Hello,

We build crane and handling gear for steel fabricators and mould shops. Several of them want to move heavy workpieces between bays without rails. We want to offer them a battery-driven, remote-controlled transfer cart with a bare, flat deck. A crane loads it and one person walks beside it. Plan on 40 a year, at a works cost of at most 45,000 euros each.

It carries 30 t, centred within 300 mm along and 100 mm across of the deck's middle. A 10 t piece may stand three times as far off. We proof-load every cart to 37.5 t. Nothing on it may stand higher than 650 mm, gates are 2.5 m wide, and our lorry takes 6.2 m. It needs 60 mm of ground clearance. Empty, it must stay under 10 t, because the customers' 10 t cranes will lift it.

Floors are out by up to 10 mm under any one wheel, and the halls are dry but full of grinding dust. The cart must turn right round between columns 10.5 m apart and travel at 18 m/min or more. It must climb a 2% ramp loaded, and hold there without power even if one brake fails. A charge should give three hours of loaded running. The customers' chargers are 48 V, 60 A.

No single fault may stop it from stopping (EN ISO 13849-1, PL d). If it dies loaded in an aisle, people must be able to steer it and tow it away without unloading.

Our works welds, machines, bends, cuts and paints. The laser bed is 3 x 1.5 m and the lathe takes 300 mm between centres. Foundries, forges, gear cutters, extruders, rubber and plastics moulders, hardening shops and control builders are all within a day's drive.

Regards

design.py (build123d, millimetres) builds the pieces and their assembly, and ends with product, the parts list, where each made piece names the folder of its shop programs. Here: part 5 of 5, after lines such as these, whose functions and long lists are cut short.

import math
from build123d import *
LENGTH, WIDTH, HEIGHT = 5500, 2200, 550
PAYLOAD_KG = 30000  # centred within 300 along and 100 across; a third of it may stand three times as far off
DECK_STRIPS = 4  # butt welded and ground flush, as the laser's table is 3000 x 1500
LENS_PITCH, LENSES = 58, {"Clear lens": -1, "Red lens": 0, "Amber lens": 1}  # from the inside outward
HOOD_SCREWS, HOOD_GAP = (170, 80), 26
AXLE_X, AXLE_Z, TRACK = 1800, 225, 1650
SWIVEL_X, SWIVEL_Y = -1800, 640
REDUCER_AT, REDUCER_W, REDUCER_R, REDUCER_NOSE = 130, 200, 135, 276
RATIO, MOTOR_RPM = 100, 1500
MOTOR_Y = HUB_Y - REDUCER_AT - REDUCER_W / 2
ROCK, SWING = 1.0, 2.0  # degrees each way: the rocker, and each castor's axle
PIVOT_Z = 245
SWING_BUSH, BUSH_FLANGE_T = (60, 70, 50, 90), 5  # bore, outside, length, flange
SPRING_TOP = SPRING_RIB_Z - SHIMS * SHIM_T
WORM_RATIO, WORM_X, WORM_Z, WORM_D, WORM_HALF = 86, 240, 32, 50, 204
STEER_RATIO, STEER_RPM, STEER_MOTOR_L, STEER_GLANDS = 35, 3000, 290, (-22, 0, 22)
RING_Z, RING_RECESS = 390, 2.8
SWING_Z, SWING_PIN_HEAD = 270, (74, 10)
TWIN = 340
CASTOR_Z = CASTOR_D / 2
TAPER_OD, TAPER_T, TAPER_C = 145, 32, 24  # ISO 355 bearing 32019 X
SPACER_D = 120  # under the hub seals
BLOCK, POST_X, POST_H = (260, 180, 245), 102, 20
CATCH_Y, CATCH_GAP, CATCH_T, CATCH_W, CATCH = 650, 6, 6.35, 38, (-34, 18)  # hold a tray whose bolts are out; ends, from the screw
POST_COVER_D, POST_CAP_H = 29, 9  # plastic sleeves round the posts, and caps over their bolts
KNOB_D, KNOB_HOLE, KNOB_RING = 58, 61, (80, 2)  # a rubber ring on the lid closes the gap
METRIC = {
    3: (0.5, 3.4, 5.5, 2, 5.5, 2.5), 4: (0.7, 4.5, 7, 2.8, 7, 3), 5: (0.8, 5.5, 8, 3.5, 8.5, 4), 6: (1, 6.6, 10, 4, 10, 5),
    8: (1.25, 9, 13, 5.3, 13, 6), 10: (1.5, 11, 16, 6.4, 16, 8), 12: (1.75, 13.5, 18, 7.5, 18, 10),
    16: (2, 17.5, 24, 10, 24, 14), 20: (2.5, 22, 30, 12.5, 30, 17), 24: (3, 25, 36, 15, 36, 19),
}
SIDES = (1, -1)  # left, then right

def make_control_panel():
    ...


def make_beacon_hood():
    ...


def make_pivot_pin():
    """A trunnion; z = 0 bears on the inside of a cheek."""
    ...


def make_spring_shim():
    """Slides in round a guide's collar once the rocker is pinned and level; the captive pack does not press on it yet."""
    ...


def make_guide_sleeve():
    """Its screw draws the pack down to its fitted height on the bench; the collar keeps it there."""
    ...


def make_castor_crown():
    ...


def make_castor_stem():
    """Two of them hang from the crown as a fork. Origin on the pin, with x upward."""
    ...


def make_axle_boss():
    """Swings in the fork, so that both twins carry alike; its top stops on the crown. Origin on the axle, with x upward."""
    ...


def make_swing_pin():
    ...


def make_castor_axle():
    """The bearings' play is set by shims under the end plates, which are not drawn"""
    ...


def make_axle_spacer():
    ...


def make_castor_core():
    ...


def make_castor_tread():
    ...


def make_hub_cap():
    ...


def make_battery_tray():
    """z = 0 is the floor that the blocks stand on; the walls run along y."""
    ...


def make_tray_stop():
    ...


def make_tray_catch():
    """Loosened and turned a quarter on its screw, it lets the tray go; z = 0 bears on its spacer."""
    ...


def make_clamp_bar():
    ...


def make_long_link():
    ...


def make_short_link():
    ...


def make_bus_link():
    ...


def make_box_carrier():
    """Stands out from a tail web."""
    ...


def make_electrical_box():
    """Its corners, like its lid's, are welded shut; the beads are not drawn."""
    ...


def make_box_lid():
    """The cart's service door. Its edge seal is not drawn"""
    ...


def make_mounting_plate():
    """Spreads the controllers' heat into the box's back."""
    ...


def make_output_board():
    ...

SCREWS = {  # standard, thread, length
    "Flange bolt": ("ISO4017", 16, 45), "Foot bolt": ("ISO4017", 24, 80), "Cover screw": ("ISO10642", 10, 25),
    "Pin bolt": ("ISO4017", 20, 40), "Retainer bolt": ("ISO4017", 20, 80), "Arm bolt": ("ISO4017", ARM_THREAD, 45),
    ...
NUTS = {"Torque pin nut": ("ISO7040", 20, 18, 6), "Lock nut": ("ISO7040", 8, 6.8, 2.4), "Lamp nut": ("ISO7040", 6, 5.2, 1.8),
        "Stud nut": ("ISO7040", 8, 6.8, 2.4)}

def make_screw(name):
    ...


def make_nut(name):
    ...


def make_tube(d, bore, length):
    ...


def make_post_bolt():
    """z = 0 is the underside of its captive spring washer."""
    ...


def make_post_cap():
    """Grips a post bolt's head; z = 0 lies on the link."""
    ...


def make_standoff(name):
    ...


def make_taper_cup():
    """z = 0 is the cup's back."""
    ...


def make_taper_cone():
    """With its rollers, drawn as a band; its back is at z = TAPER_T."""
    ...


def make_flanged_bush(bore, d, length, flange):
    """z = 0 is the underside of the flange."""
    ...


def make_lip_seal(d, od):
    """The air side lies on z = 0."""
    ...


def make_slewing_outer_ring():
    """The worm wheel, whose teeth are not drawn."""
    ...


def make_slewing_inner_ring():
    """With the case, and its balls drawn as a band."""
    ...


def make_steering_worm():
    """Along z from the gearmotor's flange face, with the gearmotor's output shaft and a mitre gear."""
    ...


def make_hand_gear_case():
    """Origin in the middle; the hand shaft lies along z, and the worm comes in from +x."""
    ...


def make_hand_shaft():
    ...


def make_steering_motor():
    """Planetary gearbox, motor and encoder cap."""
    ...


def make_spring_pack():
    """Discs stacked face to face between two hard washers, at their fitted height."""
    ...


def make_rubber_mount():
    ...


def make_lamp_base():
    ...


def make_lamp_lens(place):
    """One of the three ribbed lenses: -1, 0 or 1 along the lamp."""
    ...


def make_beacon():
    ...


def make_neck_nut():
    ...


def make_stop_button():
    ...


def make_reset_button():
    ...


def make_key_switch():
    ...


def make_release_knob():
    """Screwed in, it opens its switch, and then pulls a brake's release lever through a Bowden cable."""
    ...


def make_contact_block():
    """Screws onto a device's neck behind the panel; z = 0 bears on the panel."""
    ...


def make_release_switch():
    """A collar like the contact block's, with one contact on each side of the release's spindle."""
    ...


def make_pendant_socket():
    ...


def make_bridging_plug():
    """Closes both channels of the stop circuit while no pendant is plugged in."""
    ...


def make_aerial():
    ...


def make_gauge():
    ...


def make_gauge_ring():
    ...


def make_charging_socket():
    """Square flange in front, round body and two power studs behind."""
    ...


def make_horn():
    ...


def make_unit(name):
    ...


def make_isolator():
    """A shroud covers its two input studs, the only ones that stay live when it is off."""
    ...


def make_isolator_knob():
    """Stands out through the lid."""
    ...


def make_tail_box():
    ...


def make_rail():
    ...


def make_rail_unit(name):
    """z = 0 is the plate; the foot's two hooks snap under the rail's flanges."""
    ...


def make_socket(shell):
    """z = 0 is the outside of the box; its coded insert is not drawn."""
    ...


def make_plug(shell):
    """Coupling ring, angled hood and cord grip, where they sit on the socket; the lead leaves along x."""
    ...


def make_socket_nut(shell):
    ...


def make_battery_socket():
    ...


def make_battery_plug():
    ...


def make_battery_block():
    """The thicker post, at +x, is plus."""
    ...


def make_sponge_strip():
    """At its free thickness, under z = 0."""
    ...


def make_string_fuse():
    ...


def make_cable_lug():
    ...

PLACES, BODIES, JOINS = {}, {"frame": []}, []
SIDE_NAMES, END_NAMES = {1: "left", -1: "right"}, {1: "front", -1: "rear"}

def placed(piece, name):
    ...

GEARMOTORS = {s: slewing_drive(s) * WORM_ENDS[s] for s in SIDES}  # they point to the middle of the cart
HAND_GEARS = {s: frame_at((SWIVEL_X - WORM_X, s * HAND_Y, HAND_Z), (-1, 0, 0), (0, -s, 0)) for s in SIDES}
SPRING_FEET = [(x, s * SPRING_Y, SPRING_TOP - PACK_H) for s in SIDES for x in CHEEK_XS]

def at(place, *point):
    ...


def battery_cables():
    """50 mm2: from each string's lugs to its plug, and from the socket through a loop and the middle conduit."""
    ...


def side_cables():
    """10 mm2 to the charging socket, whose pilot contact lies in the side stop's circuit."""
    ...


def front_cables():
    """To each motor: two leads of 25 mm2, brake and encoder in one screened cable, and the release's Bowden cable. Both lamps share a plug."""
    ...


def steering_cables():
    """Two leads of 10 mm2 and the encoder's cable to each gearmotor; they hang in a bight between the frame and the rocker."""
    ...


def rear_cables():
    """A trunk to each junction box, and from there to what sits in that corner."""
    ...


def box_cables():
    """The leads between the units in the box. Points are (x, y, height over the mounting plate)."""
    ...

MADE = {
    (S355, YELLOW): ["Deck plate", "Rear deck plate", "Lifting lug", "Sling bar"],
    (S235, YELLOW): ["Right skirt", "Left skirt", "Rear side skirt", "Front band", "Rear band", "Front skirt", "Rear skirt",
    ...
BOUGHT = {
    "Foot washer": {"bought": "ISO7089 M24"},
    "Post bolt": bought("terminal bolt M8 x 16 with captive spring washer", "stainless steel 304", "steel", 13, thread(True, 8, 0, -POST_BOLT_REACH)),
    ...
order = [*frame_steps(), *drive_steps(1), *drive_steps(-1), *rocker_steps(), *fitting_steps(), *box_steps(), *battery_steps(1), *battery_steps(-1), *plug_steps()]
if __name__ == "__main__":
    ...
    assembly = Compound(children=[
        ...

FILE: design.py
        *placed(make_pivot_pin(), "Pivot pin"),  # Pivot pin
        *placed(make_castor_crown(), "Castor crown"),  # Castor crown
        *placed(make_castor_stem(), "Castor stem"),  # Castor stem
        *placed(make_swing_pin(), "Swing pin"),  # Swing pin
        *placed(make_screw("Pin bolt"), "Pin bolt"),  # Pin bolt
        *placed(make_flanged_bush(*SWING_BUSH), "Swing bush"),  # Swing bush
        *placed(make_axle_boss(), "Axle boss"),  # Axle boss
        *placed(make_castor_axle(), "Castor axle"),  # Castor axle
        *placed(make_slewing_outer_ring(), "Slewing outer ring"),  # Slewing outer ring
        *placed(make_slewing_inner_ring(), "Slewing inner ring"),  # Slewing inner ring
        *placed(make_steering_worm(), "Steering worm"),  # Steering worm
        *placed(make_steering_motor(), "Steering motor"),  # Steering motor
        *placed(make_hand_gear_case(), "Hand gear case"),  # Hand gear case
        *placed(make_hand_shaft(), "Hand shaft"),  # Hand shaft
        *placed(make_screw("Inner race screw"), "Inner race screw"),  # Inner race screw
        *placed(make_screw("Outer race bolt"), "Outer race bolt"),  # Outer race bolt
        *placed(make_castor_core(), "Castor core"),  # Castor core
        *placed(make_castor_tread(), "Castor tread"),  # Castor tread
        *placed(make_taper_cup(), "Taper bearing cup"),  # Taper bearing cup
        *placed(make_taper_cone(), "Taper bearing cone"),  # Taper bearing cone
        *placed(make_lip_seal(SPACER_D, TAPER_OD), "Hub seal"),  # Hub seal
        *placed(make_axle_spacer(), "Axle spacer"),  # Axle spacer
        *placed(make_hub_cap(), "Hub cap"),  # Hub cap
        *placed(make_screw("Cap bolt"), "Cap bolt"),  # Cap bolt
        *placed(make_spring_pack(), "Spring pack"),  # Spring pack
        *placed(make_guide_sleeve(), "Guide sleeve"),  # Guide sleeve
        *placed(make_spring_shim(), "Spring shim"),  # Spring shim
        *placed(make_screw("Shim bolt"), "Shim bolt"),  # Shim bolt
        *placed(make_screw("Guide screw"), "Guide screw"),  # Guide screw
        *placed(make_lamp_lens(LENSES["Clear lens"]), "Clear lens"),  # Clear lens
        *placed(make_lamp_lens(LENSES["Red lens"]), "Red lens"),  # Red lens
        *placed(make_lamp_lens(LENSES["Amber lens"]), "Amber lens"),  # Amber lens
        *placed(make_lamp_base(), "Lamp base"),  # Lamp base
        *placed(make_nut("Lamp nut"), "Lamp nut"),  # Lamp nut
        *placed(make_beacon(), "Beacon"),  # Beacon
        *placed(make_neck_nut(), "Neck nut"),  # Neck nut
        *placed(make_tube(12, 6.4, HOOD_GAP), "Hood spacer"),  # Hood spacer
        *placed(make_beacon_hood(), "Beacon hood"),  # Beacon hood
        *placed(make_screw("Hood screw"), "Hood screw"),  # Hood screw
        *placed(make_stop_button(), "Stop button"),  # Stop button
        *placed(make_release_knob(), "Release knob"),  # Release knob
        *placed(make_release_switch(), "Release switch"),  # Release switch
        *placed(make_contact_block(), "Contact block"),  # Contact block
        *placed(make_tail_box(), "Radio receiver"),  # Radio receiver
        *placed(make_screw("Tail box screw"), "Tail box screw"),  # Tail box screw
        *placed(make_tail_box(), "Junction box"),  # Junction box
        *placed(make_horn(), "Horn"),  # Horn
        *placed(make_nut("Lock nut"), "Lock nut"),  # Lock nut
        *placed(make_isolator(), "Isolator"),  # Isolator
        *placed(make_isolator_knob(), "Isolator knob"),  # Isolator knob
        *placed(make_charging_socket(), "Charging socket"),  # Charging socket
        *placed(make_screw("Switch screw"), "Switch screw"),  # Switch screw
        *placed(make_control_panel(), "Control panel"),  # Control panel
        *placed(make_aerial(), "Aerial"),  # Aerial
        *placed(make_pendant_socket(), "Pendant socket"),  # Pendant socket
        *placed(make_gauge(), "Battery gauge"),  # Battery gauge
        *placed(make_gauge_ring(), "Gauge ring"),  # Gauge ring
        *placed(make_reset_button(), "Reset button"),  # Reset button
        *placed(make_key_switch(), "Key switch"),  # Key switch
        *placed(make_key_switch(), "Mode switch"),  # Mode switch
        *placed(make_contact_block(), "Changeover block"),  # Changeover block
        *placed(make_bridging_plug(), "Bridging plug"),  # Bridging plug
        *placed(make_screw("Panel screw"), "Panel screw"),  # Panel screw
        *placed(make_rail(), "Mounting rail"),  # Mounting rail
        *placed(make_rail_unit("Logic controller"), "Logic controller"),  # Logic controller
        *placed(make_rail_unit("Safety relay"), "Safety relay"),  # Safety relay
        *placed(make_rail_unit("Terminal strip"), "Terminal strip"),  # Terminal strip
        *placed(make_electrical_box(), "Electrical box"),  # Electrical box
        *placed(make_mounting_plate(), "Mounting plate"),  # Mounting plate
        *placed(make_screw("Plate screw"), "Plate screw"),  # Plate screw
        *placed(make_rubber_mount(), "Rubber mount"),  # Rubber mount
        *placed(make_screw("Mount bolt"), "Mount bolt"),  # Mount bolt
        *placed(make_box_carrier(), "Box carrier"),  # Box carrier
        *placed(make_socket("Power"), "Power socket"),  # Power socket
        *placed(make_socket_nut("Power"), "Power socket nut"),  # Power socket nut
        *placed(make_socket("Signal"), "Signal socket"),  # Signal socket
        *placed(make_socket_nut("Signal"), "Signal socket nut"),  # Signal socket nut
        *placed(make_unit("Main fuse"), "Main fuse"),  # Main fuse
        *placed(make_unit("Main contactor"), "Main contactor"),  # Main contactor
        *placed(make_unit("Branch fuses"), "Branch fuses"),  # Branch fuses
        *placed(make_unit("Motor controller"), "Motor controller"),  # Motor controller
        *placed(make_unit("Steering controller"), "Steering controller"),  # Steering controller
        *placed(make_unit("Minus bar"), "Minus bar"),  # Minus bar
        *placed(make_unit("Charge fuse"), "Charge fuse"),  # Charge fuse
        *placed(make_unit("Control fuses"), "Control fuses"),  # Control fuses
        *placed(make_unit("Precharge resistor"), "Precharge resistor"),  # Precharge resistor
        *placed(make_unit("Converter"), "Converter"),  # Converter
        *placed(make_bus_link(), "Bus link"),  # Bus link
        *placed(make_nut("Stud nut"), "Stud nut"),  # Stud nut
        *placed(make_screw("Unit screw"), "Unit screw"),  # Unit screw
        *placed(make_standoff("Standoff"), "Standoff"),  # Standoff
        *placed(make_standoff("Lid pillar"), "Lid pillar"),  # Lid pillar
        *placed(make_output_board(), "Output board"),  # Output board
        *placed(make_screw("Board screw"), "Board screw"),  # Board screw
        *placed(make_box_lid(), "Box lid"),  # Box lid
        *placed(make_tube(KNOB_RING[0], KNOB_D, KNOB_RING[1]), "Knob ring"),  # Knob ring
        *placed(make_screw("Lid screw"), "Lid screw"),  # Lid screw
        *placed(make_battery_tray(), "Battery tray"),  # Battery tray
        *placed(make_tray_stop(), "Tray stop"),  # Tray stop
        *placed(make_battery_block(), "Battery block"),  # Battery block
        *placed(make_clamp_bar(), "Clamp bar"),  # Clamp bar
        *placed(make_sponge_strip(), "Sponge strip"),  # Sponge strip
        *placed(make_screw("Clamp bolt"), "Clamp bolt"),  # Clamp bolt
        *placed(make_long_link(), "Long link"),  # Long link
        *placed(make_short_link(), "Short link"),  # Short link
        *placed(make_string_fuse(), "String fuse"),  # String fuse
        *placed(make_cable_lug(), "Cable lug"),  # Cable lug
        *placed(make_post_bolt(), "Post bolt"),  # Post bolt
        *placed(make_post_cap(), "Post cap"),  # Post cap
        *placed(make_tube(POST_COVER_D, 26, POST_H), "Plus sleeve"),  # Plus sleeve
        *placed(make_tube(POST_COVER_D, 22, POST_H), "Minus sleeve"),  # Minus sleeve
        *placed(make_tube(24, METRIC[10][1], CATCH_GAP), "Catch spacer"),  # Catch spacer
        *placed(make_tray_catch(), "Tray catch"),  # Tray catch
        *placed(make_screw("Tray bolt"), "Tray bolt"),  # Tray bolt
        *placed(make_plug("Power"), "Power plug"),  # Power plug
        *placed(make_plug("Signal"), "Signal plug"),  # Signal plug
        *placed(make_battery_socket(), "Battery socket"),  # Battery socket
        *placed(make_screw("Connector screw"), "Connector screw"),  # Connector screw
        *placed(make_battery_plug(), "Battery plug"),  # Battery plug
    ])

    pieces = {name: {"folder": name.lower().replace(" ", "_"), "material": material, "finish": finish} for (material, finish), names in MADE.items() for name in names}
    pieces |= {name: {"bought": f"{standard} M{m}x{length}"} for name, (standard, m, length) in SCREWS.items()}
    pieces |= {name: {"bought": f"{standard} M{m}"} for name, (standard, m, *_) in NUTS.items()} | BOUGHT

    def hinge(name, on, at, axis, **more):
        return {"name": name, "type": "hinge", "on": on, "moves": name, "at": list(at), "axis": axis} | more

    # The rocker and the castors' axles tilt on an uneven floor, so that all six wheels stay loaded.
    joints, wheels = [hinge("rocker", "frame", (SWIVEL_X, 0, PIVOT_Z), [1, 0, 0], range=[-ROCK, ROCK])], []
    stops, couples, drives = [], [], []
    for k, (s, side) in enumerate(SIDE_NAMES.items(), 1):
        joints += [hinge(f"{side} wheel", "frame", (AXLE_X, s * TRACK / 2, AXLE_Z), [0, 1, 0]),
                   hinge(f"{side} rotor", "frame", (AXLE_X + REDUCER_NOSE, s * MOTOR_Y, AXLE_Z), [1, 0, 0]),
                   hinge(f"{side} castor", "rocker", (SWIVEL_X, s * SWIVEL_Y, RING_Z), [0, 0, 1]),
                   hinge(f"{side} worm", "rocker", at(GEARMOTORS[s]), [0, -1, 0]),
                   hinge(f"{side} hand shaft", "rocker", at(HAND_GEARS[s]), [s, 0, 0]),
                   hinge(f"{side} axle", f"{side} castor", (SWIVEL_X, s * SWIVEL_Y, SWING_Z), [1, 0, 0], range=[-SWING, SWING])]
        wheels.append([f"{side} wheel", f"Drive tread-{k}"])
        for n, twin in ((1, -1), (2, 1)):
            joints.append(hinge(f"{side} castor wheel {n}", f"{side} axle", (SWIVEL_X, s * SWIVEL_Y + twin * TWIN / 2, CASTOR_Z), [0, 1, 0]))
            wheels.append([f"{side} castor wheel {n}", f"Castor tread-{2 * k + n - 2}"])
        stops += [{"joint": "rocker", "at": s * ROCK, "between": ["Rocker cheek-1", f"Stop block-{2 * k - 1}"]},
                  *[{"joint": f"{side} axle", "at": e * SWING, "between": [f"Axle boss-{k}", f"Castor crown-{k}"]} for e in SIDES]]
        couples += [{"follows": f"{side} rotor", "drive": f"{side} wheel", "ratio": s * RATIO, "between": [f"Reducer input-{k}", f"Reducer output-{k}"], "unit": True},
                    {"follows": f"{side} worm", "drive": f"{side} castor", "ratio": WORM_RATIO, "between": [f"Steering worm-{k}", f"Slewing outer ring-{k}"], "unit": True},
                    {"follows": f"{side} hand shaft", "drive": f"{side} worm", "ratio": 1, "between": [f"Hand shaft-{k}", f"Steering worm-{k}"], "unit": True}]
        # Wheel: 25 N m, and 43 N m at the controller's 165 A, through 100:1 at 94%. Turning on the spot with 30 t asks 3100 N m of it.
        # Castor: 4.8 N m, and 7.2 N m at 60 A, through 35:1 at 92% and the worm at 40%. Steering at rest with 30 t asks 4200 N m; the worm locks itself.
        drives += [{"joint": f"{side} wheel", "by": [f"Motor stator-{k}", f"Motor rotor-{k}"], "rated": 2350, "peak": 4000, "speed": 6 * MOTOR_RPM / RATIO, "brake": True},
                   {"joint": f"{side} castor", "by": [f"Steering motor-{k}", f"Steering worm-{k}"], "rated": 5250, "peak": 7950,
                    "speed": round(6 * STEER_RPM / STEER_RATIO / WORM_RATIO, 1)}]
    spot = round(math.degrees(math.atan2(AXLE_X - SWIVEL_X, SWIVEL_Y)))  # sets the castors for a turn about the middle of the drive axle
    deck = ["Rear deck plate-1"] + [f"Deck plate-{k}" for k in range(1, DECK_STRIPS)]

    product = {
        "name": "30 t remote-controlled trackless transfer cart",
        "yearly": 40,
        "pieces": pieces,
        "bodies": BODIES,
        "joins": JOINS,  # MAG fillets, and bevelled butt welds at the splices; neither beads nor bevels are drawn
        "joints": joints,
        "stops": stops,
        "springs": [{"copy": f"Spring pack-{k}", "from": ["frame", [*foot[:2], SPRING_TOP]], "to": ["rocker", list(foot)]} for k, foot in enumerate(SPRING_FEET, 1)],
        "couples": couples,
        "drives": drives,
        "rolls": {"along": [1, 0, 0], "wheels": wheels},
        "tools": [{"on": deck[2], "at": [0, 0, HEIGHT], "payload_kg": PAYLOAD_KG}],
        "carries": [{"on": deck, "newtons": PAYLOAD_KG * 9.81}],
        # 48 V rail, insulated from the frame, 450 A at peak: two strings of eight 6 V blocks, 400 Ah. Each has a 425 A fuse on its tray, which only
        # a dead short in its leads blows, a 350 A connector there, and its own plug in the doorway -> its pole of the isolator -> its 200 A fuse;
        # then both -> two contactors in series, of 500 A and joined by copper links -> branch fuses -> two drive controllers (160 A fuses)
        # and two steering controllers (50 A) -> minus bar. With the isolator off and the charger unplugged, every fuse in the box is dead.
        # The first contactor charges the controllers' 26 mF through the resistor across the second, which closes when they report 90%, after 3 s.
        # Their logic runs from the 24 V rail (brown), so that only their bleed resistors, 20 mA in all, load the resistor: it would settle at 98%.
        # Drive motors, 100 A rated and 165 A for some seconds: two orange leads each, through the left conduit.
        # Steering gearmotors, 40 A rated and 60 A at most: two orange leads each, through the rear pivot web.
        # The charging socket joins behind the 200 A fuses through a 63 A fuse; its pilot contact opens the stop circuit.
        # Control fuses, at the same stud: 15 A to the converter, and 1 A for the battery gauge's 48 V pair in the left trunk.
        # 24 V rail, 8.5 A: converter of 15 A, which the key switch starts -> terminal strip -> output board, and through 2 A fuses
        # logic controller, safety relay, receiver and the four controllers' logic.
        # Output board: two safe rails, each with its own 4 A fuse, 6 A relay contact and return lead, for one brake of 1.7 A and one contactor coil of 0.5 A;
        # Brakes and encoders: one grey cable to each of the four motors; the encoders go to the logic controller.
        # The logic controller commands the four controllers by CAN (violet), and the board's seven inputs.
        # Stop circuit, two channels, in series: four stop buttons, both release switches, the pendant's stop button or the bridging plug, and the
        # receiver's stop contacts -> safety relay. It takes the enable (yellow) from all four controllers and opens both safe rails.
        # At "pendant" the mode switch bridges the receiver's contacts and cuts its supply; changing over trips the relay.
        # The contactors' mirror contacts (yellow) lie in its feedback loop, so that it cannot be reset over a welded one. The reset button starts it again.
        # The trunks leave the terminal strip for stops, release switches, beacons, horn, panel and receiver, by way of the junction boxes.
        # A dead cart is towed on a rigid bar by the two eyes in its tail. The knobs in the rear skirt pull the brakes off through Bowden cables, and
        # the cart cannot be driven until both are out again. A socket through the rear skirt steers each castor: 4.2 degrees a turn, 140 N m under 30 t.
        # Leads end on studs and terminals in crimped lugs and ferrules; only the batteries' are drawn
        # In the middle bay they are bound into each lined loop with a cable tie, which is not drawn
        "cables": [*battery_cables(), *side_cables(), *front_cables(), *steering_cables(), *rear_cables(), *box_cables()],
        "order": order,
        "show": [{"light": True, "seconds": 0.4}, {"move": {"roll": 1400}, "seconds": 2},
                 {"move": {"left castor": spot, "right castor": -spot}, "seconds": 1.2}, {"move": {"left castor": 0, "right castor": 0}, "seconds": 1.2},
                 {"move": {"roll": 0}, "seconds": 2}],
        "spec": {"size": [None, WIDTH, None], "grams": 8000000, "volts": 48, "watts": 8000, "run_hours": 3},
    }
